**Background**

A household appliance brand wants a robot vacuum that also mops, with a docking station that looks after it. Its customers have hard floors, rugs and little time. They like robots that mop but dislike rinsing cloths and filling small tanks. We would supply the finished set under the brand's name, and the price is reopened every year.

**Goals**

- Vacuum and mop in one run; then wash the mop, refill the robot's water and recharge it with nobody present.
- Suction of at least 2,200 Pa; room for 0.4 litres of dust.
- 120 minutes on the quiet setting.
- Cross 20 mm door sills; keep carpet with a 6 mm pile dry.
- Dock holds 2.4 litres of clean and 2 litres of dirty water. One hand carries a full tank.
- A full, empty or missing tank must never put water on the floor.
- 1,000 hours of cleaning before a drive wears out.

**Constraints**

- 200,000 sets a year.
- Robot passes under furniture 110 mm off the floor, and drives and turns in a 400 mm gap.
- Dock at most 470 mm wide, 450 mm high with its lid shut, and 580 mm deep with everything that the robot drives on.
- Set at most 13 kg without water.
- 230 V mains, 50 W, two-pin CEE 7/16 plug.
- IEC 60335-1 and 60335-2-2.
- Indoors, 5 to 35 °C, among hair, grit, dirty water and floor cleaner.
- Ex-works price of 160 euros, with about 3 % less expected each year.
- Our works has a press shop, die casting, injection and rubber moulding, painting, turning, circuit assembly and final test. Suppliers offer forgings, extrusions, sheet metal, wire parts, textiles, foam, motors, pumps, cells and sensors.

---

## What has to fit where

I allow 4.7 kg for the robot and 7 kg for the dock. The robot then weighs 46 N, or 23 N a wheel. The brief's limits settle most of the layout:

| Question | Chosen | Loses, and why |
|---|---|---|
| Robot's outline | round, 353 mm | square-nosed, same width: corners sweep 2 × 249.6 = 499 mm, over the 400 mm gap |
| Dock's tanks | side by side above the robot's bay | beside the robot: 353 + 2 × 136 = 625 mm wide; behind the washer: 505 + 136 = 641 mm deep |
| Mop washer | one 24 mm brush with 108 mm of tufts, carried across | five fixed rollers 320 mm long: 15 times the tufts, about 45 W at the same drag |
| Dock's tower | moulded, 3 mm | 1 mm steel: 0.56 m² of skin, 2.5 kg more, set at 14.2 kg |
| Finding the way | turning laser ranger in a turret | camera: needs light; the turret's 18 mm still leaves the robot at 96.5 mm |

The robot parks nose-in, with its water tank toward the user and its charging pads in the bumper. To wash and refill it turns round and backs in, because mop and tank are at its tail. Kerbs 0.4 mm outside the tyres and stops in the tracks square it up to the refill spout.

## Wheels for a 20 mm sill

Each wheel hangs on a swinging gear case, 55.6 mm from pivot to axle. A 35 degree swing lets it drop 30 mm. A tension spring stretched by 22 mm pulls with 27 N at a 23 mm lever, which presses the tyre down with 11 N. The bumper's middle clears the floor by 20.6 mm, and a ramp behind it lifts the nose onto the sill.

Three gear stages give 84.5:1, so a 4,500 rpm motor drives the 70 mm wheel at 0.195 m/s. At 55:1 it would reach 0.3 m/s but peak at 0.6 N m, and a wheel on a sill's edge needs 0.73 N m. The wheel's middle lies 3.7 mm beyond the axle's shoulder: 23 N × 3.7 mm / 6.3 mm³ = 14 MPa in the 4 mm steel.

## Dust path

A 40 × 170 mm finned roller floats in its own housing, and a rubber bellows joins it to the bin. The bin's section of 3,500 mm² over 152 mm, less the filter, leaves about 450 ml. The blower turns at 20,000 rpm, or 1.2 billion turns in 1,000 hours, so it is brushless. Wheels, roller, side brush, ranger and mop strip get brushed motors, for the price.

Four cells would give 19 W over two hours, and roller and wheels alone could take that. Eight cells (75 Wh) allow 37 W.

## A mop that rubs, and lifts over carpet

Shaking the whole 0.25 kg mop by ±1.5 mm at 50 Hz takes 0.25 × 148 m/s² = 37 N. I shake only a 190 × 40 mm strip in its middle: 35 g with its wet pad, 5 N. A crank lifts the mop until the cloth is 7.3 mm off the floor, and holds it there at the top of its turn without power. Lowered, the mop floats under two springs.

Tank and mop sit behind the wheels, so four steel plates (0.53 kg) ahead of the battery hold the caster down. They are sized as the least that does so with a full tank and lifted mop; the balance on the ramp must still be worked out, and may ask for more.

## Water that must stay in the dock

The water pump runs only while a float shows the dirty tank present and not full, a probe in the wash trough is dry, and a probe in the clean hose is wet. The clean tank's brim is 347 mm above the nozzle, a head of 34 mbar; its check valve opens at 70 mbar, so it can't siphon. Mains supply and circuit board stand on a shelf above the trough, under a splash guard.

## Does each drive have enough?

Drags marked * are allowances, to be measured.

| Axis | Needs | Has (rated / peak) |
|---|---|---|
| Wheel, on the ramp's 19° step | 46 N × sin 19° / 2 × 35 mm = 0.26 N m | 0.38 / 0.92 N m |
| Main roller, 1,180 rpm | 3 N* × 20 mm = 0.06 N m | 0.06 / 0.15 N m |
| Side brush, 320 rpm | 0.35 N* × 78 mm = 0.027 N m | 0.03 / 0.15 N m |
| Mop strip | 3 N* × 6 mm / 2π = 2.9 mN m | 4 / 15 mN m |
| Mop lift | (4.2 + 2.5) N × 5.5 mm = 37 mN m | 70 / 150 mN m |
| Wash carriage | 15 N* | 15 / 30 N |
| Wash brush, 600 rpm | 4 N* × 12 mm = 0.048 N m | 0.05 / 0.15 N m |
| Ranger's head | 2 mN m* | 2 / 6 mN m |

Roller, carriage and ranger have nothing in hand at their rated load, side brush and wash brush a tenth at most. If the drags measure higher, these five need stronger motors or lower gearing.

Ball bearings carry the roller and the ranger, and one on the eccentric pushes the mop strip. Wheels and side brush run in plain bearings.

## Pieces and processes at 200,000 a year

A mould of 60,000 euros adds 0.30 euros to each piece in its first year, so almost everything is injection moulded with 0.6° of draft. Undercuts in hard plastic are shaped so that the mould's halves meet through a window, or else get a slide.

| Pieces | Material | Process and what it asks |
|---|---|---|
| Chassis, bottom cover, upper shell; dock's tower, liner, splash guard | PC-ABS V0 | moulded; flame-retardant round battery, main board and mains; tall screw columns cored |
| Other housings, lids, dock tanks | PC-ABS | moulded |
| Dust bin and its lid, robot's tank, windows, light guide | PC | moulded; tank and windows smoked |
| Button strip, keys | ABS | moulded |
| Wheel arms, caster fork, lidar base and rotor | PA6-GF30 | moulded; stiff under load |
| Gears, small rollers, latches | acetal | moulded; gates sunk in dimples or on free faces |
| Tyres, roller sleeve | TPE | moulded over hub and core |
| Side brush, bellows, tank seats, scraper | TPE | moulded; scraper cut from an extrusion |
| Wheel axles, mop posts | steel C10C, nickel plated | cold-headed |
| Counterweight | steel S235, zinc plated | four 4 mm plates from one blanking die |
| Guide rod | stainless steel | sawn from drawn bar |
| Springs | stainless steel; wheels' in zinc-plated spring steel | coiled |
| Charging pads, dock contacts | brass, nickel plated | stamped; cold-headed |
| Gaskets, cloths | foam, fabric | die cut |
| Boards | FR4 | reflow soldered |

Bought: motors, blower, pumps, valve, battery pack, mains supply, sensors, bearings, belt, filter and screws.

The price also decides repeats. One latch serves both dock tanks and the bin, six in all. One spring serves the bumper twice and the turret once. Tapping screws come in two sizes.

## Leads, hoses, assembly and service

Leads run from the main board over the wheel housings, with slack where an arm, the floating roller or the mop moves. The shell's harness, and the tower's lead and hoses, have loops long enough to be connected while the cover hangs above its place. The wash carriage trails one lead and one hose.

Wheel arms, roller unit, side drive, mop and lidar are built on the bench. All but the lidar go into the chassis first; then come board, lidar, bumper, shell, bin and lids. The robot is turned over for battery and bottom cover. In the dock the washer goes into the base, then liner, pumps and supply, tower, tanks, lid and ramp.

The user unclips the roller guard, swings the roller down and pulls it off its drive. Cloths peel off. The side brush has one screw. A new battery means removing the side brush and ten cover screws.

## Check against the brief

The model below still lacks two changes named here, and must have them before release: tyre lugs that hook a sill's edge (those drawn are 2 mm deep, and not shown to), and a cloth no longer than the wash brush's tufts.

- **Vacuum and mop in one run:** to be tested; each has its own drives, so both can work at once.
- **Wash, refill, recharge alone:** to be tested. Tyres have little grip to spare while a wet cloth slides up the skids. The pull there must be worked out, and the ramp eased if it exceeds the grip.
- **Mop washing:** to be tested. The carriage's travel and the brush's bite reach 130 + 6 = 136 mm from the middle. A cloth as wide as its plate would reach 162 mm, and its front corners would not be brushed, so the cloth is cut off at 136 mm. A weak spot remains: that narrows the mopped path by 2 × 26 = 52 mm, to 272 mm. From front to tail the tufts' 108 mm fall short of the cloth's 113 mm, so its edges there aren't all brushed: trim the cloth or lengthen the tufts.
- **Suction:** blower rated 2,500 Pa; the sealed robot is to be tested.
- **Dust:** met, about 450 ml.
- **120 minutes:** to be tested; needs an average under 37 W.
- **20 mm sill:** missed on paper, and to be tested. Only the bumper's middle 148 mm clears it; the sides rely on the ramp. A wheel with its full 23 N on the edge needs 23 N × 31.6 mm = 0.73 N m, and a run-up at 0.195 m/s is worth only 2 mm of height. With a fifth to spare for water, dust and a weight that is still an allowance, that makes 1.2 × 0.73 = 0.88 N m, within the drive's peak of 0.92. Grip is what fails: the tyre's lugs must be worked out to hook the edge, as friction alone would have to reach 31.6 / 15 = 2.1.
- **6 mm pile:** 7.3 mm of lift leaves 1.3 mm for wheels that sink in; to be tested. If they sink deeper, the crank's throw and the room above the mop must grow.
- **Tanks:** met, 2.7 litres clean, and about 2.5 litres dirty when the float starts to lift.
- **One-hand carrying:** a full tank is about 3.2 kg; the lid's latches are to be tested.
- **No water on the floor:** each named case stops the pump; to be tested.
- **1,000 hours:** to be tested; the brushed motors of roller and side brush, at 9,800 and 11,000 rpm, are the likeliest to fall short, and would then have to be brushless. Wear of gear teeth and plain bearings is still to be worked out.
- **Robot's size:** met, 96.5 mm high and 353 mm wide; the side brush's rubber arms bend.
- **Dock's size:** met, 420 wide, 400 high and 517 mm deep over the cord's strain relief, about 550 mm with the cord bent down.
- **Mass:** met by estimate, 11.7 kg, though 0.53 kg is dead weight.
- **50 W:** met; charging takes 16.8 V × 1.5 A = 25 W, washing about 22 W.
- **Volume:** the processes suit it; machine and assembly hours aren't worked out yet.
- **Plug:** met, a two-pin CEE 7/16 on the cord.
- **Standards:** to be tested. The upper shell lies over the main board, where a plain grade could feed a fire, so it is moulded in PC-ABS V0 like the chassis, which is dearer.
- **Surroundings:** to be tested at 5 and 35 °C with hair, grit, dirty water and cleaner.
- **Price:** not costed; that must be done before release, against 160 euros and the yearly 3 %. Brushed motors, repeated pieces, and V0 grades only round battery, main board and mains serve it.

design.py (build123d, millimetres) builds the pieces and their assembly, and ends with product, the parts list, where each made piece names the folder of its shop programs. Its other words: bodies: what moves as one, the first standing still; joins: how the copies of a body hold; joints: a tree, each at 0 in the pose drawn; stops: copies that meet at the end of a range; loops: pins that close a linkage; couples: gears, screws, belts and cables; followers: pushed along until they touch; springs: their two ends; cables: drawn only; order: each copy with the way it comes from, and how far; show: about six seconds of the product at work; along: threaded on before the wire is fixed; bends: pressed aside as the other moves; yearly: how many are made in a year; spec: the ratings, loads, sizes and flows of such a product; drives: what moves each axis. Part 1 of 5:

FILE: design.py
"""Robot vacuum and mop on its wash-and-refill dock."""

import functools
import math

from build123d import *


def both(*places):
    """Each place, and its mirror image across x = 0."""
    return [(side * p[0], *p[1:]) for p in places for side in (1, -1)]


# ---------------------------------------------------------------- house sizes
DRAFT = 0.6
WALL, DOCK_WALL = 2, 3
BOSS, PILOT, CLEAR = {2.2: 4.8, 2.9: 6}, {2.2: 1.75, 2.9: 2.3}, {2.2: 2.6, 2.9: 3.4}  # by tapping screw
COLUMN, POST = 7.5, 16  # cored columns in the robot and in the dock
PIN_SEAT, PIN_FLOOR = 1.98, 0.9  # a light press for the 2 mm gear pins, which are shut in and borne at both ends
BARB, LAND = 0.6, 2.8  # of a snap hook; of a seat that has no draft
BACKLASH = 0.2  # in modules, for a moulded pair
LEAD_IN = 0.4  # of a bore that something is pressed into
LATCH_DROP, LATCH_RIBS = 14, range(-10, 11, 5)  # from the rim of a tank or the bin to the ends of the ribs that its latches hook under, and where they stand
GATE_WELL, SHUT_OFF = (3, 0.4), 3  # the dimple that sinks a gate in a gear's face; degrees at which a mould's halves shut on each other

# ---------------------------------------------------------------- dock: z = 0 is the floor, y = 0 lies under the robot's wheels
DOCK_HALF, DOCK_FRONT, DOCK_BACK, DOCK_TOP = 204, 46, 306, 396.5  # the plan is true at the shelf
FRONT_R, BACK_R = 32, 25
SHELF, SHELF_FRONT, BROW = 143, 122, 231  # underside of the bay roof, where it turns level, and its front edge
SHELF_TOP = SHELF + DOCK_WALL
WELL = (-178, 178, 72, 222)  # tank well
WELL_FLOOR = 238.5
LAMP_X, LAMP_Z, LAMP_LONG, LAMP_WIDE = 159.5, 316, 30, 2
PROUD, BEVEL, PANEL_WALL = 4.6, 10, 2.6  # white panels
PANEL_END, PANEL_WRAP, PANEL_R = 133, 76, 18
PANEL_PEGS = [(x, z) for z in (378, 250) for x in (-140, 100)]
CLADDING = [(83, DOCK_TOP, 18), (83, 188, 30), (247, 30, 16), (281, 30, 10), (281, DOCK_TOP, 14)]
CLADDING_PEGS, PEG_D = [(125, 372), (215, 372), (262, 175), (104, 215)], 3.5  # (y, z); they locate the panels, which are taped on
DOCK_LID_HALF, DOCK_LID_BACK, DOCK_LID_GAP = 198, 240, 0.8
DOCK_HINGE, DOCK_LUG, DOCK_LID_OPEN = (245, 393.5), (171, 191), 105  # axis (y, z) and the lug's x
LID_PIN_X, LID_PIN_SEAT = 184, 2.97  # the 3 mm pin's inner end, and its hole
CHEEK_NOSE, CHEEK_BACK, BAY_HALF, BAY_APEX = 84, 146, 187, 193.5
BAY_CREASES, VALANCE = [(142, 130), (122, 150), (94, BAY_APEX)], (175, 8, 52)  # the valance's radius, depth, and the angle at which it runs out
BASE_TOP, RAMP_SEAM, RAMP_TIP = 41, 22, -197
SLOPE = [(RAMP_TIP, 1), (-179, 4.4), (-112, 7), (-45, 7.5), (RAMP_SEAM, 23), (58, 31.5), (100, BASE_TOP)]  # (y, z)
RAMP_EDGE = [(154, RAMP_TIP, 22), (183, -137, 280), (199, -40, 600), (203, RAMP_SEAM - 0.2)]
NOTCH_HALF, NOTCH_BACK, NOTCH_BEVEL = 27, -147, 14  # the caster rolls out of the notch up a bevel of so many degrees
TRACK, TREAD_IN, TREAD_BACK, RIB_PITCH = (103, 140), 92, -112, 5.5
TRACK_POCKET = (121, -92)
TRACK_WAIST = (116, -75, -40)  # inner edge, and where it draws in: the side brush's hub passes beside it
WASH_Y = 19.5  # where the wheels stand when the robot has backed in
CHOCK, WHEEL_STOP, KERB = 1, 6, 3  # heights: chocks keep the robot in either place with its motors off, stops and kerbs square it up to the spout
TROUGH, TROUGH_FLOOR = (-163, 163, 60, 302.5), 6
TROUGH_BAYS = (184, 219, 247)  # at both ends, for the carriage's outriggers
BASE_POSTS = both((184, 172), (184, 276))
LINER_POSTS = both((160, 140), (160, 190))
RAMP_SCREWS, RAMP_LUG = both((62, 31), (172, 31)), 7
DOCK_FEET = both((145, 80), (145, 255))
SUPPORT_X, SUPPORT_Y, SUPPORT_D = 40, 63, 10  # rollers that carry the robot's nose
SKID_SLOPE = 14  # skids lead the mop, or the belly, up the ramp onto the rollers
# The hold-down begins far enough forward to meet the tail of a robot that backs in
HOLD_DOWN, HOLD_DOWN_KNEE, HOLD_DOWN_SOLE = (12, 137, 190, 123.2), ((138, 137), (168, 127.5)), 7  # half width, front, back, underside; its face (y, z); half width below
HOLD_DOWN_SCREWS = [(0, 164), (0, 178)]
SPOUT_Z, BEACON_Z, WASH_GAP = 80, 100, (135, 56)  # the gap under the bay's wall: half width and top
BEACON_XS = (0, 56, -56)  # the middle one faces the robot's nose, the outer ones the two eyes in its tail
CONTACT_X, CONTACT_Z, CONTACT_TRAVEL = 40, 99.5, (-3, 21.5)  # the robot's tail pushes them right in when it backs in to wash
PLUNGER_LONG, DOME, PLUNGER_GROOVE, HOLDER_BACK, HOLDER_EAR = 80, 3.2, 37, 71, (12, 51)  # from a contact's tip
HOSE_HOLES = [(0, 215), (140, 215), (-185, 240)]  # in the shelf
CORD_X = -150
TANK_DEEP, TANK_RIM, TANK_Y = 136, 386, (WELL[2] + WELL[3]) / 2
CLEAN_TANK, DIRTY_TANK = (-93, 166), (85, 182)  # middle and width: 2.7 litres, and 2.7 up to where the float stops the dock
TANK_FLOOR, SPIGOT_END, STANDPIPE = WELL_FLOOR + 3, WELL_FLOOR - 6, TANK_RIM - 14
TANK_PORTS = [(x, 196) for x in (CLEAN_TANK[0], DIRTY_TANK[0] - 30, DIRTY_TANK[0] + 30)]  # clean water, air, dirty water
LEVEL_FLOAT, LEVEL_FLOAT_RISE = (28, 12, STANDPIPE - 24.5), 10  # diameter, height and lowest place of the dirty tank's float
PARK, CARRIAGE_HALF, CARRIAGE_SOLE, OUTRIGGER = -130, 20, 10, 40
WASH_Z, WASH_D, WASH_FRONT, BULKHEAD, SCRAPER = 35.3, 24, 71, 194, 46.3  # in the carriage's frame: brush 1.5 and scrapers 0.5 into the lowered pad
NOZZLE, NOZZLE_SKEW, LATCH_SCREW = (14.6, BULKHEAD + 1.25, 41.8), 15, (-14.2, WASH_FRONT + 6)
ROD_Y, ROD_Z, ROD_D, ROD_SADDLE, ROD_BUSH = 232, 18, 6, 174, 8
END_MAGNET = (203, 35)
TRAVEL_Y, TRAVEL_DECK, TRAVEL_TEETH, CARRIAGE_TAIL = 264, 26.5, 18, 283
RACK_Z, RACK_SCREWS = (13, 20), [(x, 287.5) for x in (-140, 0, 140)]
RACK_PEGS, RACK_PEG_D = [(x, RACK_SCREWS[0][1]) for x in (9, -131, 131)], 3  # they set the mesh; the outer two stand in slots
ROD_SCREWS = both((ROD_SADDLE + 4, ROD_Y + 5.5))
SIEVE, SIEVE_PIPE, PIPE_SCREW = (100, 161, 78, 171), (156.2, 178), (156.2, 189)
DOCK_BOARD, DOCK_BOARD_AT = (110, 64), (75, 266, SHELF_TOP + 7.5)
DOCK_BOARD_HOLES = both((50, 27), (50, -27))
GUARD, GUARD_TOP, GUARD_SCREWS = (-166, 139, 225, 300), 190, [(-171, 262), (144, 262)]  # over supply and board

# ---------------------------------------------------------------- robot: its own frame has z = 0 under the wheels, y forward, x to its right
PITCH, SEAT = 4.5, 28.3  # how it stands on the dock
ROBOT = Pos(0, 0, SEAT) * Rot(PITCH, 0, 0)
BODY_R, BUMPER_R, STRIP_R = 174, 175.3, 176.5
TOP, TURRET_TOP = 78.5, 96.5
BELLY, FLOOR, DECK, ROOF = 9, 20, 22, 73.5  # undersides of bottom cover and chassis floor, top of that floor, underside of the shell
SKIN = TOP - 2.3  # underside of lid and front cover
CHASSIS_R, RIM_R, COVER_R, LID_R = 169, 160.5, 164.5, 171.3
SEAM = [(0, 37.5), (60, 36.5, 200), (112, 31, 45), (181, -22)]  # between lid and front cover
LID_GATE = (-20, -85)  # over the bin
SEAM_GAP, LID_LIP = 0.6, (27, -154, -166, 2.4)  # the lip's half width, root, edge and rise
LID_HINGE, LID_HINGE_X, HINGE_HALF, LID_OPEN = (47, ROOF), 70, 7, 100
BUTTONS_Y, BUTTONS_HALF, BUTTON_XS, KEY_D, KEY_TRAVEL = 124, (35, 9), (-19, 0, 19), 9, 0.4
COVER_HOOKS = [(24, 150, 90), (-24, 150, 90), (118, 92, 0), (-118, 92, 180), (96, 48, 0), (-96, 48, 180)]
GUIDE, GUIDE_D, GUIDE_WIDE = (-170.5, 75.4), 8.5, 6.5
BAND, SILL = 69.4, (17, 24.3)  # the white frame round the tank
TANK_LUG_X, TANK_STEP, SILL_SEAM_X = 56, [(30, 28), (42, 33.5), (110, 33.5)], 6  # the step (x, z) runs along the tank's back
TANK_HALF, TANK_FRONT, TANK_WING, PORT_HALF, PORT_BACK, PORT_Z = 105.5, -137.5, (74, -119.5), 28.5, -159, 36
PANEL_ARC, PANEL_FOOT, PANEL_LOW = (40.6, 84.6), (65.5, 69), (29, 17.5)  # degrees from the rear, and lower edges
VENTS, VENT_LOW, VENT_PITCH, VENT_HIGH = 8, 35, 4.2, 2.2
VENT_ARCS = (41.6, (48.5, 50.5), (59, 61.5), (73.5, 76.5))  # start, then bottom and top of: deep part, rib, end
BUMPER_ARC, BUMPER_LOW, BUMPER_TRAVEL = (-4.2, 184.2), 24.5, 3
BUMPER_SCREWS = (170.2, (6, 59, 121, 174))  # radius and angles
NOSE_HALF, NOSE_LOW, NOSE_RAMP = 74, 20.6, (157, 66, 114)  # the nose passes over a 20 mm sill, and a ramp (radius, angles) lifts it on
BUMPER_FLAGS, FLAG_R, FLAG_WIDE = (57, 123), 161, 8  # angles; radius and width of the faces that the switches look at
BUMPER_PINS, BUMPER_SPRING = both((92, 130)), (28, 151, 168, 25)
BUMPER_VEE, BUMPER_STOPS = 30, (73, 107)  # degrees: the guide slots' flanks, and the ribs that meet the chassis at the end of the travel
LIDAR_Y, CAP_R, CAP_LOW, TURRET_HOLE = 35, 38.5, 85.7, 46
LIDAR_DECK, LIDAR_MOTOR, BELT_Z, PULLEYS = 64, (-58, 13), 68, (22, 5)  # pitch radii
LIDAR_SCREWS = both((50, 36), (42, 66))
CAP_POSTS, CAP_FEET = (90, 210, 330), (20, 160, 250)
CAP_TRAVEL, CAP_SPRING, CAP_SWITCH = 1.2, (41.2, 28, LIDAR_DECK + 2.55), (39, 14.5)  # the cap is a bumper too
SHELL_SCREWS = both((66, -119), (159, -20), (44, 148))
COVER_SCREWS = [*BUMPER_PINS, *both((158, -34), (88, -45), (92, 38), (30, 88))]

WHEEL_X, WHEEL_D, WHEEL_WIDE = 117.5, 70, 20
WHEEL_STAGES = ((0.5, 11, 57), (0.6, 11, 47), (0.8, 11, 42))  # module, pinion, wheel: 84.5 to 1
SHIFT = 0.3  # of every pinion, and off its wheel
ARM_IN, ARM_SPLIT, ARM_OUT, ARM_SLANT, ARM_DROP = 128.5, 146.5, 148.5, 9, 35
ARM_SCREWS = [(64.5, 45.2), (38, 22.6), (-20, 31)]
WHEEL_WELL = (106.5, 149.3, -37, 73.5)
HOUSING_SCREWS = [(156.5, 40), (143, -44), (99, 75)]
SPRING_X, SPRING_PEG, SPRING_ANCHOR, SPRING_D = 141, (62, 67), -26, 6.5
PEG_LIP, PEG_FLAT = (SPRING_X - 1, 3.2, 2), 1.6  # the lip that keeps the spring's hook on: its face (x), reach and width; the flat that it stands on
ROLLER_Y, ROLLER_D, ROLLER_HALF, ROLLER_FINS = -2, 40, 85, 6
ROLLER_STAGES = ((0.7, 17, 50), (0.7, 12, 34))  # 8.3 to 1
DRIVE_BEARING, DRIVE_SEAT, DRIVE_SQUARE = (12, 18, 4), -1.8, 10  # a 6701 ball bearing; its seat's floor from the case's inner face; the square that passes through it
ROLLER_SLANT, FLOAT, FLOAT_RANGE, FLOAT_ARM = 70, (52, 16), (-2, 3.8), (76, 80)
ROLLER_CASE, ROLLER_SCREWS = (88, 101, 102.5), [(17, 17), (8.5, 66.5)]  # inner face, split, outer face
TUNNEL, GUARD_HOOK_X = (-32, 23, 6), 42  # the roller housing's back, front and lower edge
SUCTION_X, SUCTION_WIDE, TUNNEL_SLOPE, BIN_SLOPE = (-35, 45), 15, 40.6, 48  # the 45 degree slopes' distances from the origin
BIN, BIN_TOP, BIN_WALL, BIN_LATCH_X = (-55.6, 99.6, -101.6, -12), 70.5, 1.5, 34
BIN_HOOKS, BIN_CATCH, BIN_BARB = [(x, BIN[2]) for x in (-5, 70)], 38.25, 1.05
FILTER_Y, FILTER_THICK, FILTER_HIGH, FILTER_WINDOW = (-98.5, -47.5), 32, 46, (-94, -52, 28, 65.5)
FAN, FAN_R, FAN_LOW, FAN_EARS = (-103, -82), 32.5, 42, (85, 305)
SIDE_BRUSH, SIDE_BRUSH_R, SIDE_SLANT, SIDE_TOP = (100, 104), 78, 170, 34.5
SIDE_PRELOAD = 1.5  # by which the floor bends the arms' tips up
SIDE_STAGES, SIDE_SCREWS = ((0.5, 12, 68), (0.5, 12, 72)), [(86, 82.5), (43, 120)]  # 34 to 1
CASTER_Y, CASTER_TRAIL, CASTER_D, CASTER_R, CASTER_TOP = 133, 7, 22, 22, 40
BATTERY, BATTERY_Y, BAY_TOP = (138, 38, 38), 50.5, 51.2  # eight 18650 cells
BATTERY_SOCKET, BATTERY_LEAD_X = (-85, 88), -60
WEIGHT, WEIGHT_THICK, WEIGHTS, WEIGHT_LOW = (-50, 38, 75, 125), 4, 4, 28.6  # the least that keeps the caster down with the tank full and the mop lifted
WEIGHT_POSTS, WEIGHT_TOP = [(-30, 108), (22, 106), (-4, 86)], WEIGHT_LOW + WEIGHTS * WEIGHT_THICK
PAD_Z, PAD_SIZE, PAD_THICK, PAD_RISE = 58, (8, 16), 0.4, 2.05
SPEAKER, CARPET, ANTENNA = (-52, 100), (-100, 104), (90, 42)
MOP_FRONT, MOP_R, MOP_SOLE, MOP_DROP = -60, 172.5, 10.3, 10.5  # lifted; it meets the floor after 7.3, and follows it from there
CARRIER, MOP_STOP = (14.3, 16.3), FLOOR - 0.3
MOP_SPRINGS, MOP_SPRING_TOP = both((44, -108.5)), 36.3
STRIP, STROKE = (-95, 95, -110, -70), 3
MOP_MOTOR, MOP_MOTOR_Z, MOP_POSTS, SLEEVE_TOP = (-26, -120), 24, both((52, -120)), 46
LIFT_X, LIFT_AT, LIFT_THROW, CRANK_PIN = 8, (-120, 34), 5.5, 4
YOKE = (-5, 0, LIFT_AT[0] - 13, LIFT_AT[0] + 6.5)
LIFT_SCREWS = [(12.5, LIFT_AT[0] + way * 9) for way in (1, -1)]
MOP_SCREWS, MOP_NIPPLE, MOP_OUTLETS = both((112, -74), (40, -146), (88, -124)), (135, MOP_FRONT - 4.5), range(-125, 126, 50)
TANK_OUTLET, TANK_VENT, TANK_OVERFLOW, TANK_WALL = (88, 31), (-90, -132), (35, -158), 1.5
BOARD_Z, BOARD_HOLES = 60, both((72, 83), (30, 140))
BOARD_EDGE = [(98, 78, 3), (98, 100, 6), (35, 146, 8)]


# ---------------------------------------------------------------- sketches and features
# An outline is a function of `grow` that gives its sketch, offset outward by so much.

def tan(degrees):
    return math.tan(math.radians(degrees))


def polar(r, degrees, centre=(0, 0)):
    return centre[0] + r * math.cos(math.radians(degrees)), centre[1] + r * math.sin(math.radians(degrees))


def closed(bends):
    """A sketch from its corners in turn: (point,) or (start, middle, end) of an arc."""
    edges = []
    for bend, following in zip(bends, bends[1:] + bends[:1]):
        if len(bend) == 3:
            edges.append(Edge.make_three_point_arc(*bend))
        if (following[0] - bend[-1]).length > 1e-6:
            edges.append(Edge.make_line(bend[-1], following[0]))
    return Face(Wire(edges))


def poly(*corners):
    """A polygon through (x, y), or (x, y, radius) where the corner is rounded."""
    if sum(a[0] * b[1] - b[0] * a[1] for a, b in zip(corners, corners[1:] + corners[:1])) < 0:
        corners = corners[::-1]

    def sketch(grow=0):
        points, bends = [Vector(c[0], c[1]) for c in corners], []
        for k, corner in enumerate(corners):
            a, b = (points[k] - points[k - 1]).normalized(), (points[(k + 1) % len(points)] - points[k]).normalized()
            at = points[k] + Vector(a.Y + b.Y, -a.X - b.X) * (grow / (1 + a.dot(b)))
            if len(corner) == 2 or not corner[2]:
                bends.append((at,))
                continue
            turn = math.atan2(a.cross(b).Z, a.dot(b))
            r = max(corner[2] + (grow if turn > 0 else -grow), 0.2)
            leg = r * math.tan(abs(turn) / 2)
            bends.append((at - a * leg, at + (b - a).normalized() * (math.hypot(r, leg) - r), at + b * leg))
        return closed(bends)
    return sketch


def rect(x0, x1, y0, y1, r=0):
    return poly((x0, y0, r), (x1, y0, r), (x1, y1, r), (x0, y1, r))


def centred(at, wide, long, r=0, angle=0):
    """A rectangle about a point, turned by an angle."""
    return poly(*[(*polar(v * long / 2, angle + 90, polar(u * wide / 2, angle, at)), r) for u, v in ((-1, -1), (1, -1), (1, 1), (-1, 1))])


def disc(at, d):
    return lambda grow=0: Face(Wire.make_circle(d / 2 + grow, Plane(origin=(at[0], at[1], 0))))


def hull(*circles):
    """A band drawn tight round circles (x, y, r), counter-clockwise."""
    def sketch(grow=0):
        normals = [math.degrees(math.atan2(b[1] - a[1], b[0] - a[0]) - math.acos((a[2] - b[2]) / math.dist(a[:2], b[:2])))
                   for a, b in zip(circles, circles[1:] + circles[:1])]
        bends = []
        for k, c in enumerate(circles):
            start, sweep = normals[k - 1], (normals[k] - normals[k - 1]) % 360
            bends.append(tuple(Vector(*polar(c[2] + grow, start + sweep * f, c)) for f in (0, 0.5, 1)))
        return closed(bends)
    return sketch


def flatted(d, over_flat):
    """The D section of a motor shaft, flat toward +y."""
    def sketch(grow=0):
        r, y = d / 2 + grow, over_flat - d / 2 + grow
        x = math.sqrt(r * r - y * y)
        return closed([(Vector(-x, y), Vector(0, -r), Vector(x, y))])
    return sketch


def teeth(module, count, shift=0.0, phase=0.0):
    """An involute spur gear, 20 degrees, with a tooth at the angle `phase`."""
    pitch, pressure = module * count / 2, math.radians(20)
    base, tip, root = pitch * math.cos(pressure), pitch + module * (0.95 + shift), pitch - module * (1.25 - shift)
    thick = module * (math.pi / 2 + 2 * shift * math.tan(pressure) - BACKLASH / 2)

    def half(r):
        roll = math.acos(min(base / r, 1))
        return math.degrees(thick / 2 / pitch + math.tan(pressure) - pressure - math.tan(roll) + roll)

    start = max(base, root)
    radii, bends = (start, start + (tip - start) * 0.45, tip), []
    for k in range(count):
        flanks = [[Vector(*polar(r, phase + 360 * k / count + way * half(r))) for r in (root, *radii)] for way in (-1, 1)]
        feet = [[(f[0],)] if root < base - 0.02 else [] for f in flanks]
        bends += [*feet[0], tuple(flanks[0][1:]), tuple(flanks[1][:0:-1]), *feet[1]]
    return lambda grow=0: closed(bends)


def stack(outline, *levels, on=Plane.XY):
    """A ruled loft of an outline through levels (height, grow)."""
    body = Solid.make_loft([(on.location * Pos(0, 0, z) * outline(grow)).outer_wire() for z, grow in levels], ruled=True)
    if not body.faces().filter_by(GeomType.BSPLINE):
        return body
    return Solid(Shell([Face(Wire.make_polygon([e @ 0 for e in f.outer_wire().order_edges()])) if f.geom_type == GeomType.BSPLINE and f.is_planar else f for f in body.faces()]))


def pad(outline, z0, z1, draft=DRAFT, grow=0, on=Plane.XY):
    """An extrusion that is true to size at z0 and narrows toward z1 by its draft."""
    if not draft:
        return Solid.extrude(on.location * Pos(0, 0, z0) * outline(grow), on.z_dir * (z1 - z0))
    return stack(outline, (z0, grow), (z1, grow - abs(z1 - z0) * tan(draft)), on=on)


def block(x0, x1, y0, y1, z0, z1):
    return pad(rect(x0, x1, y0, y1), z0, z1, 0)


def peg(at, d, z0, z1, draft=DRAFT, on=Plane.XY):
    return pad(disc(at, d), z0, z1, draft, on=on)


def bore(at, d, z0, z1, on=Plane.XY):
    return pad(disc(at, d), z0, z1, 0, on=on)


def seat(at, d, z0, z1, on=Plane.XY, long=0):
    """A moulded bore that is true for a land at z0, and opens by its draft toward z1; `long` draws it out along x."""
    outline = hull(*[(at[0] + way * long / 2, at[1], d / 2) for way in (1, -1)]) if long else disc(at, d)
    return stack(outline, (z0, 0), (z0 + math.copysign(LAND, z1 - z0), 0), (z1, (abs(z1 - z0) - LAND) * tan(DRAFT)), on=on)


def mouth(at, d, z, way, on=Plane.XY):
    """The lead-in of a bore that is entered at z, and runs on up (1) or down (-1)."""
    return stack(disc(at, d), (z - way * 0.2, LEAD_IN + 0.2), (z + way * LEAD_IN, 0), on=on)


def pilot(at, screw, z0, z1, on=Plane.XY):
    """The hole for a tapping screw that goes in at z0."""
    return peg(at, PILOT[screw] + 0.06, z0, z1, on=on)


def turned(*profile, start=0, end=360, at=(0, 0), on=Plane.XY):
    """A revolve of the profile (r, z) or (r, z, radius) about the plane's normal."""
    section = Rot(0, 0, start) * Plane.XZ.location * poly(*profile)()
    return on.location * Pos(at[0], at[1], 0) * Solid.revolve(section, end - start, Axis.Z)


def ring(r0, r1, z0, z1, draft=DRAFT, **where):
    """A round wall that is r0 to r1 at its root z0 and thins toward z1."""
    lean = abs(z1 - z0) * tan(draft)
    return turned((r0, z0), (r1, z0), (r1 - lean, z1), (r0 + lean, z1), **where)


def fence(outline, thick, z0, z1, on=Plane.XY):
    """A wall round the outside of an outline, `thick` at its root z0 and thinning toward z1."""
    return pad(outline, z0, z1, grow=thick, on=on).cut(pad(outline, z0, z1, -DRAFT, on=on))


def common(first, *others):
    """What bodies share; unlike a builder's intersection it leaves the part in hand alone."""
    for other in others:
        first = Compound(list((first & other).solids()))
    return first


def flat(items):
    return [s for item in items for s in (flat(item) if isinstance(item, (list, tuple)) else item.solids())]


def join(*features):
    add(flat(features))


def cut(*features):
    add(flat(features), mode=Mode.SUBTRACT)


def trim(body):
    add(body, mode=Mode.INTERSECT)


def bosses(places, z0, z1, screw=2.9, depth=None, on=Plane.XY):
    """Screw bosses from their root z0 to their face z1, with pilot holes for tapping screws."""
    way, reach = math.copysign(1, z1 - z0), abs(z1 - z0)
    join([peg(p, BOSS[screw], z1, z0, -DRAFT, on) for p in places])
    cut([pilot(p, screw, z1, z1 - way * (depth or reach), on) for p in places])


def columns(places, z0, z1, screw=2.9):
    """Tall bosses, cored from the far side of the wall at z0 up to the floor of the pilot hole."""
    way = math.copysign(1, z1 - z0)
    join([peg(p, COLUMN, z1, z0 + way * 0.5, -DRAFT) for p in places])
    cut([pilot(p, screw, z1, z1 - way * 9.4) for p in places], [peg(p, COLUMN - 3, z1 - way * 10.9, z0 - way, -DRAFT) for p in places])


def gusset(at, centre, wide, reach, z0, z1, draft=DRAFT, on=Plane.XY):
    """Ties a boss to the wall beyond it, as seen from `centre`, so that no slit is left between them."""
    angle = math.degrees(math.atan2(at[1] - centre[1], at[0] - centre[0]))
    return pad(centred(polar(reach / 2, angle, at), reach, wide, angle=angle), z0, z1, draft, on=on)


def holes(places, d, z0, z1, on=Plane.XY):
    cut([bore(p, d, z0, z1, on) for p in places])


def hook(at, facing, z0, z1, wide=8, thick=1.4, barb=BARB, back=0):
    """A snap hook from its root z0; the barb's shoulder starts at z1, rises by `back` if it is to let go, and points toward the angle `facing`."""
    way, lean = math.copysign(1, z1 - z0), abs(z1 - z0) * tan(DRAFT)
    tip = z1 + way * back
    side = poly((-thick - lean, z0), (-lean, z0), (0, z1), (barb, tip), (barb, tip + way * 0.5), (-0.5, tip + way * 2.6), (0.05 - thick, tip + way * 2.6))
    return Pos(at[0], at[1], 0) * Rot(0, 0, facing) * common(pad(side, -wide, wide, 0, on=Plane.XZ), pad(centred((0, 0), wide, wide), z0, tip + way * 3))


# ---------------------------------------------------------------- dock: shared forms

TOWER_PLAN = poly((-DOCK_HALF, DOCK_FRONT, FRONT_R), (DOCK_HALF, DOCK_FRONT, FRONT_R), (DOCK_HALF, DOCK_BACK, BACK_R), (-DOCK_HALF, DOCK_BACK, BACK_R))
ROOF_RISE = (BROW - SHELF) / (SHELF_FRONT - DOCK_FRONT - 1)


def lean(z):
    """How far the dock's walls stand outside the plan at a height."""
    return (SHELF - z) * tan(DRAFT)


def tower_form(z0, z1, grow=0):
    return stack(TOWER_PLAN, (z0, lean(z0) + grow), (z1, lean(z1) + grow))


def across(outline, grow=0, half=300):
    """A side outline (y, z) run right across the product."""
    return pad(outline, -half, half, 0, grow, Plane.YZ)


def under_roof(grow=0):
    return across(poly((0, SHELF + ROOF_RISE * SHELF_FRONT), (SHELF_FRONT, SHELF), (400, SHELF), (400, -50), (0, -50)), grow)


def under_slope(drop=0):
    return across(poly((-260, -30), (-260, SLOPE[0][1] - drop), *[(y, z - drop) for y, z in SLOPE], (400, BASE_TOP - drop), (400, -30)))


def posts(places, z0, z1):
    """Hollow posts, open at z0, that carry a screw boss up to z1."""
    way = math.copysign(1, z1 - z0)
    join([peg(p, POST, z1 - way * 8, z0 + way * 0.5, -DRAFT) for p in places])
    cut([peg(p, POST - 4.4, z1 - way * 10.2, z0 - way, -DRAFT) for p in places])
    bosses(places, z1 - way * 8, z1, depth=9.4)


def height_on(line, y):
    return next(a[1] + (b[1] - a[1]) * (y - a[0]) / (b[0] - a[0]) for a, b in zip(line, line[1:]) if a[0] <= y <= b[0])


def wheel_plane(y):
    return SEAT + y * tan(PITCH)


STOP_Y = WASH_Y + math.sqrt(WHEEL_STOP * (WHEEL_D - WHEEL_STOP))  # the stop's edge meets the tyre
CRADLES = [(-12, CHOCK), (-8.8, CHOCK), (-5, 0), (5, 0), (8.8, CHOCK), (WASH_Y - 8.8, CHOCK), (WASH_Y - 5, 0), (STOP_Y - 4, 0), (STOP_Y, WHEEL_STOP), (STOP_Y + 3, WHEEL_STOP), (STOP_Y + 15, 0)]
TRACK_LINE = [(-188, 2.9), (-173, 5.7), (TREAD_BACK, 8), (-45, 17), *[(y, wheel_plane(y) + rise) for y, rise in (*CRADLES, (TROUGH[2] + 1, 0))]]


def track_form(y0, y1, drop=0, ribs=False):
    """The wheel track's side outline from y0 to y1, with its grooves against slipping."""
    line = [(y, 0) for y in (y0, y1, *(p[0] for p in TRACK_LINE if y0 < p[0] < y1))]
    for k in range(-40, 12) if ribs else ():
        y = (k + 0.5) * RIB_PITCH
        if y0 + 1.5 < y < y1 - 1.5 and all(abs(y - p[0]) > 1.3 for p in TRACK_LINE):
            line += [(y - 1, 0), (y - 0.5, 0.7), (y + 0.5, 0.7), (y + 1, 0)]
    return across(poly((y0, -5), *[(y, height_on(TRACK_LINE, y) - deep - drop) for y, deep in sorted(line)], (y1, -5)))


def mirrored(*bodies):
    return [b for body in flat(bodies) for b in (body, body.mirror(Plane.YZ))]


def track_plan(grow=0):
    (inner, outer), (waist, y0, y1) = TRACK, TRACK_WAIST
    return Compound(mirrored(pad(poly((inner, -130), (outer, -130), (outer, 100), (waist, 100), (waist, y1), (inner, y0)), 0, 40, 3, grow + 1)))


def kerbs(y0, y1):
    """Outside the wheels, flared toward the foot of the ramp."""
    face, start, full, end = WHEEL_X + WHEEL_WIDE / 2 + 0.4, -22, -4, STOP_Y
    plan = poly((face + 3, start), (face + 6, start), (face + 3, full), (face + 3, end), (face, end), (face, full))
    side = poly((start, 0), (start, height_on(TRACK_LINE, start) - 1), (full, wheel_plane(full) + KERB), (end, wheel_plane(end) + KERB), (end, 0))
    return mirrored(common(pad(plan, SEAT - 6, SEAT + 8), across(side), pad(rect(0, 200, y0, y1), 0, 40)).cut(track_form(start - 1, end + 1, 1.5)))


SUPPORT_Z = wheel_plane(SUPPORT_Y) + (BELLY - SUPPORT_D / 2) / math.cos(math.radians(PITCH))


def skids(y0, y1):
    """A pair on each side, which end as the cheeks of a support roller."""
    y, z, root = SUPPORT_Y - 2.5, SUPPORT_Z + 4.5, TROUGH_FLOOR - 0.5
    side = across(poly((y - z / tan(SKID_SLOPE), 0), (y, z), (SUPPORT_Y, z), (SUPPORT_Y + SUPPORT_D / 2, SUPPORT_Z + 1.5), (SUPPORT_Y + SUPPORT_D / 2, 0)))
    ground = common(under_slope(DOCK_WALL / 2), block(-99, 99, -200, TROUGH[2] - DOCK_WALL / 2, -5, 60))
    return mirrored([common(pad(rect(x - 1.3, x + 1.3, y0, y1), root, z), side).cut(ground) for x in (SUPPORT_X - 5.5, SUPPORT_X + 5.5)])


# ---------------------------------------------------------------- dock: housing

def tower_slots():
    """Holes for the panels' pegs, the lamp and the lid's pins: front, then right side."""
    size = lambda k: PEG_D + (2 if k else 0.3)  # the first peg locates its panel
    front = [bore(p, size(k), -30, -DOCK_FRONT - 8, Plane.XZ) for k, p in enumerate(PANEL_PEGS)]
    front.append(pad(centred((LAMP_X, LAMP_Z), LAMP_WIDE, LAMP_LONG, 0.9), -30, -DOCK_FRONT - 8, 0, on=Plane.XZ))
    side = [bore(p, size(k), DOCK_HALF - 8, DOCK_HALF + 6, Plane.YZ) for k, p in enumerate(CLADDING_PEGS)]
    return front, side + [bore(DOCK_HINGE, 3.2, DOCK_LUG[1], DOCK_HALF + 6, Plane.YZ)]


def make_tower():
    well, under = rect(*WELL, 12), DOCK_TOP - DOCK_WALL
    pocket = rect(DOCK_LUG[0] - 0.8, DOCK_LUG[1] + 0.8, DOCK_HINGE[0] - 13, DOCK_HINGE[0] + 5, 1)
    front, side = tower_slots()
    with BuildPart() as tower:
        join(tower_form(SHELF, DOCK_TOP))
        fillet(tower.edges().group_by(Axis.Z)[-1], 1.5)
        cut(tower_form(SHELF - 1, under, -DOCK_WALL), under_roof(DOCK_WALL))
        join(pad(well, WELL_FLOOR - DOCK_WALL, under + 0.5, -DRAFT, DOCK_WALL))  # tank well
        join(mirrored(pad(pocket, under + 0.5, DOCK_TOP - 11, DRAFT, 2), block(DOCK_LUG[1], DOCK_HALF - 4, DOCK_HINGE[0] - 3.2, DOCK_HINGE[0] + 3.2, DOCK_HINGE[1] - 3.2, under + 0.5)))
        join([pad(rect(x - 1, x + 1, WELL[3] + 2, DOCK_BACK - 4), under + 0.5, under - 30) for x in range(-150, 151, 50)])  # ribs
        cut(pad(well, WELL_FLOOR, DOCK_TOP + 1, -DRAFT), mirrored(pad(pocket, DOCK_TOP + 1, DOCK_TOP - 9)))
        holes(LINER_POSTS, CLEAR[2.9], WELL_FLOOR - 4, WELL_FLOOR + 1)
        holes(TANK_PORTS, 18, WELL_FLOOR - 4, WELL_FLOOR + 1)
        cut(front, mirrored(side))
    return tower.part


def panel_form(inset):
    """The front panel's outside, or with an inset its pocket."""
    edge = PROUD - 1.2
    plan = rect(PROUD - 1.1 - DOCK_HALF, DOCK_HALF, DOCK_FRONT, DOCK_BACK, PANEL_WRAP - DOCK_FRONT + 0.5)  # the panel runs out thin round the left corner
    shell = stack(plan, (150, lean(150) + PROUD - inset), (DOCK_TOP - BEVEL, lean(DOCK_TOP - BEVEL) + PROUD - inset),
                  (DOCK_TOP - inset, lean(DOCK_TOP) + PROUD - inset - edge * (1 - inset / BEVEL)))
    face = Plane((0, DOCK_FRONT, SHELF), x_dir=(1, 0, 0), z_dir=(0, -1, tan(DRAFT)))
    end = stack(rect(-300, PANEL_END, BROW - SHELF - 2, DOCK_TOP - SHELF + 1.5, PANEL_R), (-40, -inset - 0.6), (1.2 - inset, -inset),
                (PROUD + 0.5 - inset, -inset - BEVEL * 1.15), on=face)
    wrap = block(-300, FRONT_R - DOCK_HALF, 0, PANEL_WRAP + 5 * inset, 150, 420)
    brow = across(poly((DOCK_FRONT - 6, BROW + BEVEL + 6), (DOCK_FRONT, BROW), (PANEL_WRAP + 20, BROW - ROOF_RISE * (PANEL_WRAP + 20 - DOCK_FRONT)), (PANEL_WRAP + 20, 420),
                       (DOCK_FRONT - 6, 420)), -inset)
    return common(shell, end.fuse(wrap), brow, block(-300, 300, 0, PANEL_WRAP + inset, 100, 420))


def make_front_panel():
    with BuildPart() as panel:
        join(panel_form(0))
        cut(tower_form(140, 420, 0.05), panel_form(PANEL_WALL))
        join([peg(p, PEG_D, lean(p[1]) + PROUD - PANEL_WALL + 0.3 - DOCK_FRONT, lean(p[1]) - DOCK_FRONT - DOCK_WALL, on=Plane.XZ) for p in PANEL_PEGS])
    return panel.part


CLADDING_PLACE = Plane((DOCK_HALF + lean(0) + 0.15, 0, 0), x_dir=(0, 1, 0), z_dir=(1, 0, tan(DRAFT))).location


@functools.cache
def make_right_cladding():
    outline = poly(*CLADDING)
    with BuildPart() as cladding:
        join(stack(outline, (0, 0), (1.2, -0.05), (PROUD, -BEVEL + 1)))
        cut(stack(outline, (-0.5, -3), (PROUD - PANEL_WALL, -BEVEL + 0.5)))
        join([peg(p, PEG_D, PROUD - PANEL_WALL + 0.3, -DOCK_WALL) for p in CLADDING_PEGS])
    return cladding.part


def other_hand(piece, about=Plane.YZ):
    with BuildPart() as twin:
        mirror(piece, about)
    return twin.part


def make_left_cladding():
    return other_hand(make_right_cladding())


def make_dock_lid():
    low, (y, z) = DOCK_TOP + DOCK_LID_GAP, DOCK_HINGE
    front = DOCK_FRONT - lean(DOCK_TOP) + 0.8
    outline = poly(*[(side * DOCK_LID_HALF, *c) for side, c in ((-1, (front, FRONT_R - 3)), (1, (front, FRONT_R - 3)), (1, (DOCK_LID_BACK, 2)), (-1, (DOCK_LID_BACK, 2)))])
    lug = poly((y - 11, low + 0.5), (y - 11, low - 2), (y - 3, z - 3, 2), (y + 3, z - 3, 2.9), (y + 3, z + 3, 2.9), (y - 4, z + 3), (DOCK_LID_BACK - 0.5, low + 0.5))
    with BuildPart() as lid:
        join(pad(outline, low, low + 2.2, 3))
        fillet(lid.edges().group_by(Axis.Z)[-1], 1)
        join(pad(rect(*WELL, 12), low, low - 3, grow=-1).cut(pad(rect(*WELL, 12), low, low - 3, -DRAFT, -2.3)))  # stiffening rib
        join([peg(p, 4, low, DOCK_TOP) for p in both((150, 60))], mirrored(pad(lug, *DOCK_LUG, 0, on=Plane.YZ)))  # rests and hinge lugs
        cut(mirrored(bore(DOCK_HINGE, LID_PIN_SEAT, LID_PIN_X, 200, Plane.YZ)))  # blind: the cladding shuts the pins in
    return lid.part


def make_light_guide():
    front = DOCK_FRONT - lean(LAMP_Z)
    back = front + DOCK_WALL + 0.3
    with BuildPart() as guide:
        join(pad(centred((LAMP_X, LAMP_Z), LAMP_WIDE, LAMP_LONG, 0.9), -back, -front, on=Plane.XZ))
        join(pad(centred((LAMP_X, LAMP_Z), 9, LAMP_LONG + 4, 2), -back, -back - 1.8, on=Plane.XZ), peg((LAMP_X, LAMP_Z), 8, -back - 1.8, -back - 8, on=Plane.XZ))
        socket = (0, -back - 0.3), (0.6, -back - 0.3), (2.52, -back - 1.3), (2.6, -back - 8), (0, -back - 8)  # of the lamp
        cut(turned(*socket, at=(LAMP_X, LAMP_Z), on=Plane.XZ))
    return guide.part


BAY_SIDE = [(DOCK_HALF, 400), (DOCK_HALF, CHEEK_NOSE, 3.4), (DOCK_HALF - 7, CHEEK_NOSE, 3.4), (BAY_HALF, SHELF_FRONT, 1), *BAY_CREASES]
BAY_PLAN = poly(*BAY_SIDE, *[(-c[0], *c[1:]) for c in BAY_SIDE[::-1]])
BAY_INSIDE = [(260, 420), (260, CHEEK_NOSE + 8), (DOCK_HALF - 5.2, CHEEK_NOSE + 8), (BAY_HALF + 2.7, SHELF_FRONT + 3.2, 4), *[(x + 1.6, y + 3.5) for x, y in BAY_CREASES]]
BAY_ROOM = poly(*BAY_INSIDE, *[(-c[0], *c[1:]) for c in BAY_INSIDE[::-1]])

# Bought units that stand on the liner's shelf: size, screw ears, place
SUPPLY, PUMP, VALVE = ((110, 52, 30), both((60, 0))), ((30, 64, 30), both((20, 0))), ((16, 36, 22), both((13, 0)))
SUPPLY_AT, WATER_PUMP_AT, AIR_PUMP_AT, VALVE_AT = Pos(-95, 268, SHELF_TOP + 7), Pos(-110, 175, SHELF_TOP + 7), Pos(90, 175, SHELF_TOP + 7), Pos(-45, 190, SHELF_TOP + 7)
WATER_PROBE, WATER_PROBE_AT = ((12, 30, 14), both((11, 0))), Pos(-68, 152, SHELF_TOP + 7)  # in the clean hose: it runs dry when that tank is empty or out


def ears(unit, *places):
    return [tuple((place * Pos(x, y, 0)).position)[:2] for place in places for x, y in unit[1]]


SHELF_SCREWS = ears(SUPPLY, SUPPLY_AT) + ears(PUMP, WATER_PUMP_AT, AIR_PUMP_AT) + ears(VALVE, VALVE_AT) + ears(WATER_PROBE, WATER_PROBE_AT)
DOCK_BOARD_SCREWS = [(DOCK_BOARD_AT[0] + x, DOCK_BOARD_AT[1] + y) for x, y in DOCK_BOARD_HOLES]


def liner_ports():
    return [bore((x, z), d, -BAY_APEX + 12, -BAY_APEX - 8, Plane.XZ) for x, z, d in ((0, SPOUT_Z, 9), *[(x, BEACON_Z, 10.2) for x in BEACON_XS], *both((CONTACT_X, CONTACT_Z, 8.2)))]


BAY_LEAN = tan(0.52)


def bay_wall():
    return common(stack(BAY_PLAN, (34, (34 - SHELF) * BAY_LEAN), (200, (200 - SHELF) * BAY_LEAN)), under_roof(1), tower_form(30, 210, 0.1)).cut(under_slope(-0.6))


def cheek_zone(play=0):
    """Where the outer skin of the right cheek lies."""
    return stack(rect(DOCK_HALF - DOCK_WALL, 300, CHEEK_NOSE + 4, 500), (30, (SHELF - 30) * BAY_LEAN + play), (210, (SHELF - 210) * BAY_LEAN + play))


@functools.cache
def make_right_cheek():
    with BuildPart() as cheek:
        join(common(bay_wall(), cheek_zone(), under_roof(-0.1), block(0, 300, 0, CHEEK_BACK - 0.3, 0, 300)))
    return cheek.part


def make_left_cheek():
    return other_hand(make_right_cheek())


def make_liner():
    wall = bay_wall().cut(stack(BAY_ROOM, (30, (SHELF - 30) * BAY_LEAN), (210, (SHELF - 210) * BAY_LEAN)), *mirrored(cheek_zone(0.05)))
    with BuildPart() as liner:
        join(common(tower_form(SHELF - 1, 250), under_roof(DOCK_WALL)).cut(under_roof()))
        join(max(wall.solids(), key=lambda s: s.volume))
        join(mirrored(pad(rect(DOCK_HALF - DOCK_WALL - 2, DOCK_HALF - DOCK_WALL - 0.05, SHELF_FRONT + 2, CHEEK_BACK - 2), SHELF + 0.5, SHELF - 8)))  # ledges for the cheeks
        r, deep, end = VALANCE
        taper = pad(poly((-r * 0.62, SHELF + 1), (-r * 0.62, SHELF - 2), (-HOLD_DOWN[0], SHELF - deep), (HOLD_DOWN[0], SHELF - deep), (r * 0.62, SHELF - 2), (r * 0.62, SHELF + 1)), -100, -200, 0, on=Plane.XZ)
        join(mirrored(common(ring(r - 2, r, SHELF + 0.5, SHELF - deep, start=end, end=85), taper)))
        join(common(pad(TOWER_PLAN, SHELF_TOP - 0.5, SHELF_TOP + 4, 3, -DOCK_WALL - 0.3).cut(pad(TOWER_PLAN, SHELF_TOP - 1, SHELF_TOP + 5, -DRAFT, -DOCK_WALL - 2.1)),
                    block(-300, 300, 135, 400, 0, 300)))  # locates the tower
        posts(LINER_POSTS, SHELF, WELL_FLOOR - DOCK_WALL)
        bosses(SHELF_SCREWS + GUARD_SCREWS, SHELF_TOP, SUPPLY_AT.position.Z, depth=8.2)
        bosses(DOCK_BOARD_SCREWS, SHELF_TOP, DOCK_BOARD_AT[2], depth=8.6)
        posts(CONTACT_SCREWS, SHELF_TOP, CONTACT_Z + WALL / 2)
        holes(BASE_POSTS + HOLD_DOWN_SCREWS, CLEAR[2.9], SHELF - 1, SHELF_TOP + 1)
        holes(HOSE_HOLES, 20, SHELF - 1, SHELF_TOP + 1)
        cut(liner_ports(), pad(rect(-WASH_GAP[0], WASH_GAP[0], 100, 210), 30, WASH_GAP[1], 3))
    return liner.part


def make_splash_guard():
    """Keeps drips from the tanks off the mains supply and the board; the leads pass under its edge."""
    x0, x1, y0, y1 = GUARD
    low, plan = SUPPLY_AT.position.Z, poly((x0, y0, 5), (x1, y0, 5), (x1, y1), (x0, y1))
    with BuildPart() as guard:
        join(pad(plan, low, GUARD_TOP), [pad(centred(p, 12, 10, 2), low, low + WALL) for p in GUARD_SCREWS])
        cut(pad(rect(x0, x1, y0, y1 + 10, 5), low, GUARD_TOP - 2.5, grow=-2.5))
        holes(GUARD_SCREWS, CLEAR[2.9], low, low + WALL)
    return guard.part


def make_hold_down():
    (half, front, back, low), (brow, knee) = HOLD_DOWN, HOLD_DOWN_KNEE
    side = poly((front, SHELF + 5), brow, knee, (back - 4, low), (back + 5, low), (back + 5, SHELF + 5))
    face = poly((-half - 0.05, SHELF + 5), (0.1 - half, brow[1]), (-HOLD_DOWN_SOLE, low - 0.1), (HOLD_DOWN_SOLE, low - 0.1), (half - 0.1, brow[1]), (half + 0.05, SHELF + 5))
    form = lambda grow: common(pad(rect(-20, 20, front - 5, back), SHELF, low - 1, grow=grow), across(side, grow), pad(face, -100, -200, 0, grow, Plane.XZ))
    hollow = poly((front - 2, SHELF - 1.5), (front + 1.1, SHELF - 1.5), (brow[0] + 0.8, brow[1] + 0.5), knee, (front - 2, knee[1]))
    with BuildPart() as wedge:
        join(form(0))
        cut(form(-2.4), common(across(hollow), pad(poly((1.5 - half, brow[0] - 5), (half - 1.5, brow[0] - 5), (half - 1.5, brow[0]), (HOLD_DOWN_SOLE, knee[0]), (-HOLD_DOWN_SOLE, knee[0]),
                                                        (1.5 - half, brow[0])), low, SHELF)))  # the face is sunk within a rim
        join([common(peg(p, BOSS[2.9], SHELF, low, -DRAFT), across(side, -1.2)) for p in HOLD_DOWN_SCREWS])
        cut([pilot(p, 2.9, SHELF, SHELF - 9) for p in HOLD_DOWN_SCREWS])
    return wedge.part


BASE_HALF, BASE_BACK = DOCK_HALF + lean(0), DOCK_BACK + lean(0)
BASE_SIDE = [(RAMP_EDGE[-1][0], RAMP_SEAM), (BASE_HALF, 62, 400), (BASE_HALF, BASE_BACK, BACK_R + lean(0))]
BASE_PLAN = poly(*BASE_SIDE, *[(-c[0], *c[1:]) for c in BASE_SIDE[::-1]])
POTTED = ((11, 9, 15), [(-12.5, 0)])  # a sensor that hangs over the trough from its rim, above the highest water, looking along its +x
END_SWITCHES = [Pos(side * (TROUGH[1] - 6), END_MAGNET[0] - 1, BASE_TOP + 5) * Rot(0, 0, 90 + 90 * side) for side in (-1, 1)]
FLOOD_PROBE_AT = END_SWITCHES[1] * Pos(0, -60, 0)
TROUGH_SIDE = [(TROUGH[1], TROUGH[2], 8), (TROUGH[1], TROUGH_BAYS[1], 4), (*TROUGH_BAYS[:2], 3), (*TROUGH_BAYS[::2], 3), (TROUGH[1], TROUGH_BAYS[2], 4), (TROUGH[1], TROUGH[3], 8)]

def make_base():
    trough = poly(*TROUGH_SIDE, *[(-c[0], *c[1:]) for c in TROUGH_SIDE[::-1]])
    upper = across(poly((CHEEK_BACK, 0), (CHEEK_BACK + lean(0), SHELF), (400, SHELF), (400, 0)))
    underside = common(pad(BASE_PLAN, -1, BASE_TOP, grow=-DOCK_WALL).fuse(block(-195, 195, 10, 40, -1, BASE_TOP)), under_slope(DOCK_WALL))
    underside = underside.fuse(*common(track_form(RAMP_SEAM - 1, TROUGH[2], DOCK_WALL + 0.5), track_plan(-DOCK_WALL)).solids())
    ribs = [pad(rect(-210, 210, y - 1.1, y + 1.1), BASE_TOP, TROUGH_FLOOR - 2) for y in (75, 110, 145, 200, 260)] + [pad(rect(x - 1.1, x + 1.1, RAMP_SEAM + 0.5, 310), BASE_TOP,
            TROUGH_FLOOR - 2) for x in (-85, 0, 85)]
    with BuildPart() as base:
        join(common(pad(BASE_PLAN, 0, SHELF), under_slope().fuse(upper)), common(track_form(RAMP_SEAM, TROUGH[2] - 1, ribs=True), track_plan()))
        cut(underside.cut(pad(trough, TROUGH_FLOOR - DOCK_WALL, 60, -DRAFT, DOCK_WALL), *ribs), pad(trough, TROUGH_FLOOR, 60, -DRAFT))
        cut(pad(rect(-BASE_HALF + 4.3, BASE_HALF - 4.3, 100, BASE_BACK - 4.3, BACK_R - 3), BASE_TOP, SHELF + 1, -DRAFT))
        cut(pad(poly((CORD_X - 5, SHELF + 1), (CORD_X - 4.5, SHELF - 9, 4.4), (CORD_X + 4.5, SHELF - 9, 4.4), (CORD_X + 5, SHELF + 1)),
            -295, -315, 0, on=Plane.XZ))  # cord notch
        posts(BASE_POSTS, BASE_TOP - DOCK_WALL, SHELF)
        # the rest is: rails, saddles, pegs and bosses of the washer, skids and kerbs
        join([pad(rect(PARK - CARRIAGE_HALF - 2, CARRIAGE_HALF + 2 - PARK, y - 1, y + 1), TROUGH_FLOOR - 0.5, CARRIAGE_SOLE - 0.25) for y in (WASH_FRONT + 3, 200, CARRIAGE_TAIL - 4)])
        join(mirrored([pad(rect(x, x + 2, ROD_Y - 5.5, ROD_Y + 5.5), TROUGH_FLOOR - 0.5, ROD_Z + 2) for x in (ROD_SADDLE - 2.9, ROD_SADDLE + 5)]))
        cut(across(poly((ROD_Y - 3.05, ROD_Z + 4), (ROD_Y - 3.02, ROD_Z - 3, 3), (ROD_Y + 3.02, ROD_Z - 3, 3), (ROD_Y + 3.05, ROD_Z + 4)), half=TROUGH_BAYS[0] - 1))
        bosses([(x, y + 0.7) for x, y in ROD_SCREWS], TROUGH_FLOOR - 0.5, ROD_Z + 2.9, depth=14)
        bosses(RACK_SCREWS, TROUGH_FLOOR - 0.5, RACK_Z[1] - WALL, depth=12)
        join([(peg(p, 5, RACK_Z[1] - WALL, TROUGH_FLOOR - 0.5, -DRAFT), stack(disc(p, RACK_PEG_D), (RACK_Z[1] - WALL, 0), (RACK_Z[1] - 0.5, 0), (RACK_Z[1] - 0.1, -LEAD_IN))) for p in RACK_PEGS])
        bosses(ears(POTTED, *END_SWITCHES, FLOOD_PROBE_AT), BASE_TOP - 0.5, FLOOD_PROBE_AT.position.Z, 2.2, 6.2)
        join(peg(PIPE_SCREW, 5, TROUGH_FLOOR - DOCK_WALL + 0.5, 0.7))
        bosses([PIPE_SCREW], TROUGH_FLOOR - 0.5, TROUGH_FLOOR + 1, 2.2, 5.2)
        bosses(RAMP_SCREWS, height_on(SLOPE, 31) - 1.5, RAMP_LUG, depth=15)
        join(skids(RAMP_SEAM, SUPPORT_Y + SUPPORT_D / 2), kerbs(RAMP_SEAM, 50))
        cut(mirrored(pad(u_slot((SUPPORT_Y, SUPPORT_Z), 4.1, SUPPORT_Z + 5), SUPPORT_X - 8, SUPPORT_X + 8, 0, on=Plane.YZ)))
        join([ring(5.3, 6.8, TROUGH_FLOOR - DOCK_WALL + 0.5, TROUGH_FLOOR - DOCK_WALL - 1, at=p) for p in DOCK_FEET])  # rims that locate the feet
    return base.part


RAMP_SIDE = [(NOTCH_HALF - 2, NOTCH_BACK, NOTCH_HALF - 3), (NOTCH_HALF + 1, RAMP_TIP, 6), *RAMP_EDGE]
RAMP_PLAN = poly(*RAMP_SIDE, *[(-c[0], *c[1:]) for c in RAMP_SIDE[::-1]])


def make_ramp():
    outside, inside = pad(RAMP_PLAN, 0, 40), pad(RAMP_PLAN, -1, 40, grow=-DOCK_WALL)
    tread = Compound(mirrored(pad(rect(TREAD_IN, 220, -200, TREAD_BACK), 0, 20, 3)))
    centre, r = (0, NOTCH_BACK - NOTCH_HALF + 3), NOTCH_HALF - 3
    bevel = lambda drop: common(stack(disc(centre, 2 * r), (SLOPE[0][1] - drop - 4 * tan(NOTCH_BEVEL), -4), (SLOPE[0][1] - drop + 8, 8 / tan(NOTCH_BEVEL))),
                                pad(rect(-14, 14, centre[1], -100), -5, 12, -30, drop))
    with BuildPart() as ramp:
        join(common(outside, under_slope()))
        cut(bevel(0))
        join(common(track_form(TRACK_LINE[0][0] + 1, TREAD_BACK, ribs=True), tread, pad(RAMP_PLAN, 0, 40, grow=-3)),
             common(track_form(TREAD_BACK - 1, RAMP_SEAM - 0.2, ribs=True), track_plan(), pad(rect(-200, 200, -200, RAMP_SEAM - 0.2), 0, 40)))
        room = common(inside, under_slope(DOCK_WALL), block(-300, 300, -176, 100, -1, 50)).cut(bevel(DOCK_WALL)).fuse(*common(track_form(TREAD_BACK + 8, RAMP_SEAM, DOCK_WALL + 0.5),
                track_plan(-DOCK_WALL), inside).solids())
        ribs = [pad(rect(x - 0.75, x + 0.75, -190, 25), 30, 0)
            for x in (-160, -62, 0, 62, 160)] + [pad(rect(-210, 210, y - 0.75, y + 0.75), 30, 0) for y in (-130, -75, -25)]
        cut(room.cut(*ribs))
        join(skids(-100, RAMP_SEAM - 0.2), kerbs(-30, RAMP_SEAM - 0.2))
        x, y = TRACK_POCKET
        cut(mirrored(pad(centred((x, y), 12, 7, 0.5), 14, height_on(TRACK_LINE, y) - 2, 3)))
        join([pad(rect(x - 7, x + 7, RAMP_SEAM - 2, y + 6, 1), RAMP_LUG, RAMP_LUG - DOCK_WALL) for x, y in RAMP_SCREWS])
        holes(RAMP_SCREWS, CLEAR[2.9], 0, RAMP_LUG + 1)
    return ramp.part



def dock_tank(wide, ports, standpipes):
    plan = centred((0, 0), wide, TANK_DEEP, 10)
    with BuildPart() as tank:
        join(pad(plan, TANK_RIM, TANK_FLOOR), pad(centred((0, 0), 60, TANK_DEEP + 6, 2), TANK_RIM, TANK_RIM - 2.5))
        join([pad(centred((x, 0), 1.8, TANK_DEEP + 6), TANK_RIM, TANK_RIM - LATCH_DROP) for x in LATCH_RIBS])
        cut(pad(plan, TANK_RIM, TANK_FLOOR + DOCK_WALL, grow=-DOCK_WALL))
        join([pad(centred(p, 1.8, 30), TANK_FLOOR, WELL_FLOOR) for p in both((wide / 2 - 28, 30), (wide / 2 - 28, -30))])  # feet
        join([peg(p, 12, TANK_FLOOR + 0.5, SPIGOT_END) for p in ports], [peg(p, 16.4, TANK_FLOOR + 1, STANDPIPE) for p in ports if standpipes])
        holes(ports, 9, SPIGOT_END, TANK_FLOOR + DOCK_WALL)
        cut([peg(p, 9, TANK_FLOOR + DOCK_WALL, STANDPIPE + 1, -DRAFT) for p in ports if standpipes])
    return tank.part


def make_clean_tank():
    return dock_tank(CLEAN_TANK[1], [(0, TANK_PORTS[0][1] - TANK_Y)], False)


def make_dirty_tank():
    """Two standpipes: air is drawn off through one, and dirty water follows through the other."""
    return dock_tank(DIRTY_TANK[1], [(x - DIRTY_TANK[0], y - TANK_Y) for x, y in TANK_PORTS[1:]], True)


GASKET, GASKET_FREE = 1.4, 2  # squeezed, and as cut


def tank_gasket(wide):
    with BuildPart() as gasket:
        join(pad(centred((0, 0), wide, TANK_DEEP, 10), 0, GASKET_FREE, 0, 0.6))
        cut(pad(centred((0, 0), wide, TANK_DEEP, 10), 0, GASKET_FREE, 0, -2.9))
    return gasket.part


def make_clean_gasket():
    return tank_gasket(CLEAN_TANK[1])


def make_dirty_gasket():
    return tank_gasket(DIRTY_TANK[1])


def tank_lid(wide, vents=()):
    plan, dish = centred((0, 0), wide, TANK_DEEP, 10), centred((0, -8), 90, 56, 12)
    with BuildPart() as lid:
        join(pad(plan, 0, 2.2, grow=0.8), pad(centred((0, 0), 60, TANK_DEEP + 6, 2), 0, 2.2), pad(dish, 0.5, -20, 3, 2.2))
        join(pad(plan, 0.5, -7, grow=-3.1).cut(pad(plan, 0.5, -7, -DRAFT, -4.7)))
        cut(pad(dish, 2.2, -17.8, 3), [pad(centred((0, side * (TANK_DEEP / 2 - 3)), 32, 3.2), 2.3, 1.4, 3) for side in (1, -1)])  # finger dish, grooves for the latches
        cut([bore(p, 1.5, 0, 2.2) for p in vents])
    return lid.part


def make_clean_lid():
    return tank_lid(CLEAN_TANK[1], [(0, 36)])


def make_dirty_lid():
    return tank_lid(DIRTY_TANK[1])


def make_tank_handle():
    with BuildPart() as handle:
        join(pad(centred((0, 0), 112, 16, 4), 2.2, 0), pad(centred((0, 0), 84, 16, 4), 0.5, -5))
        cut(pad(centred((0, 0), 84, 16, 4), -5, 0, grow=-1.7))
    return handle.part
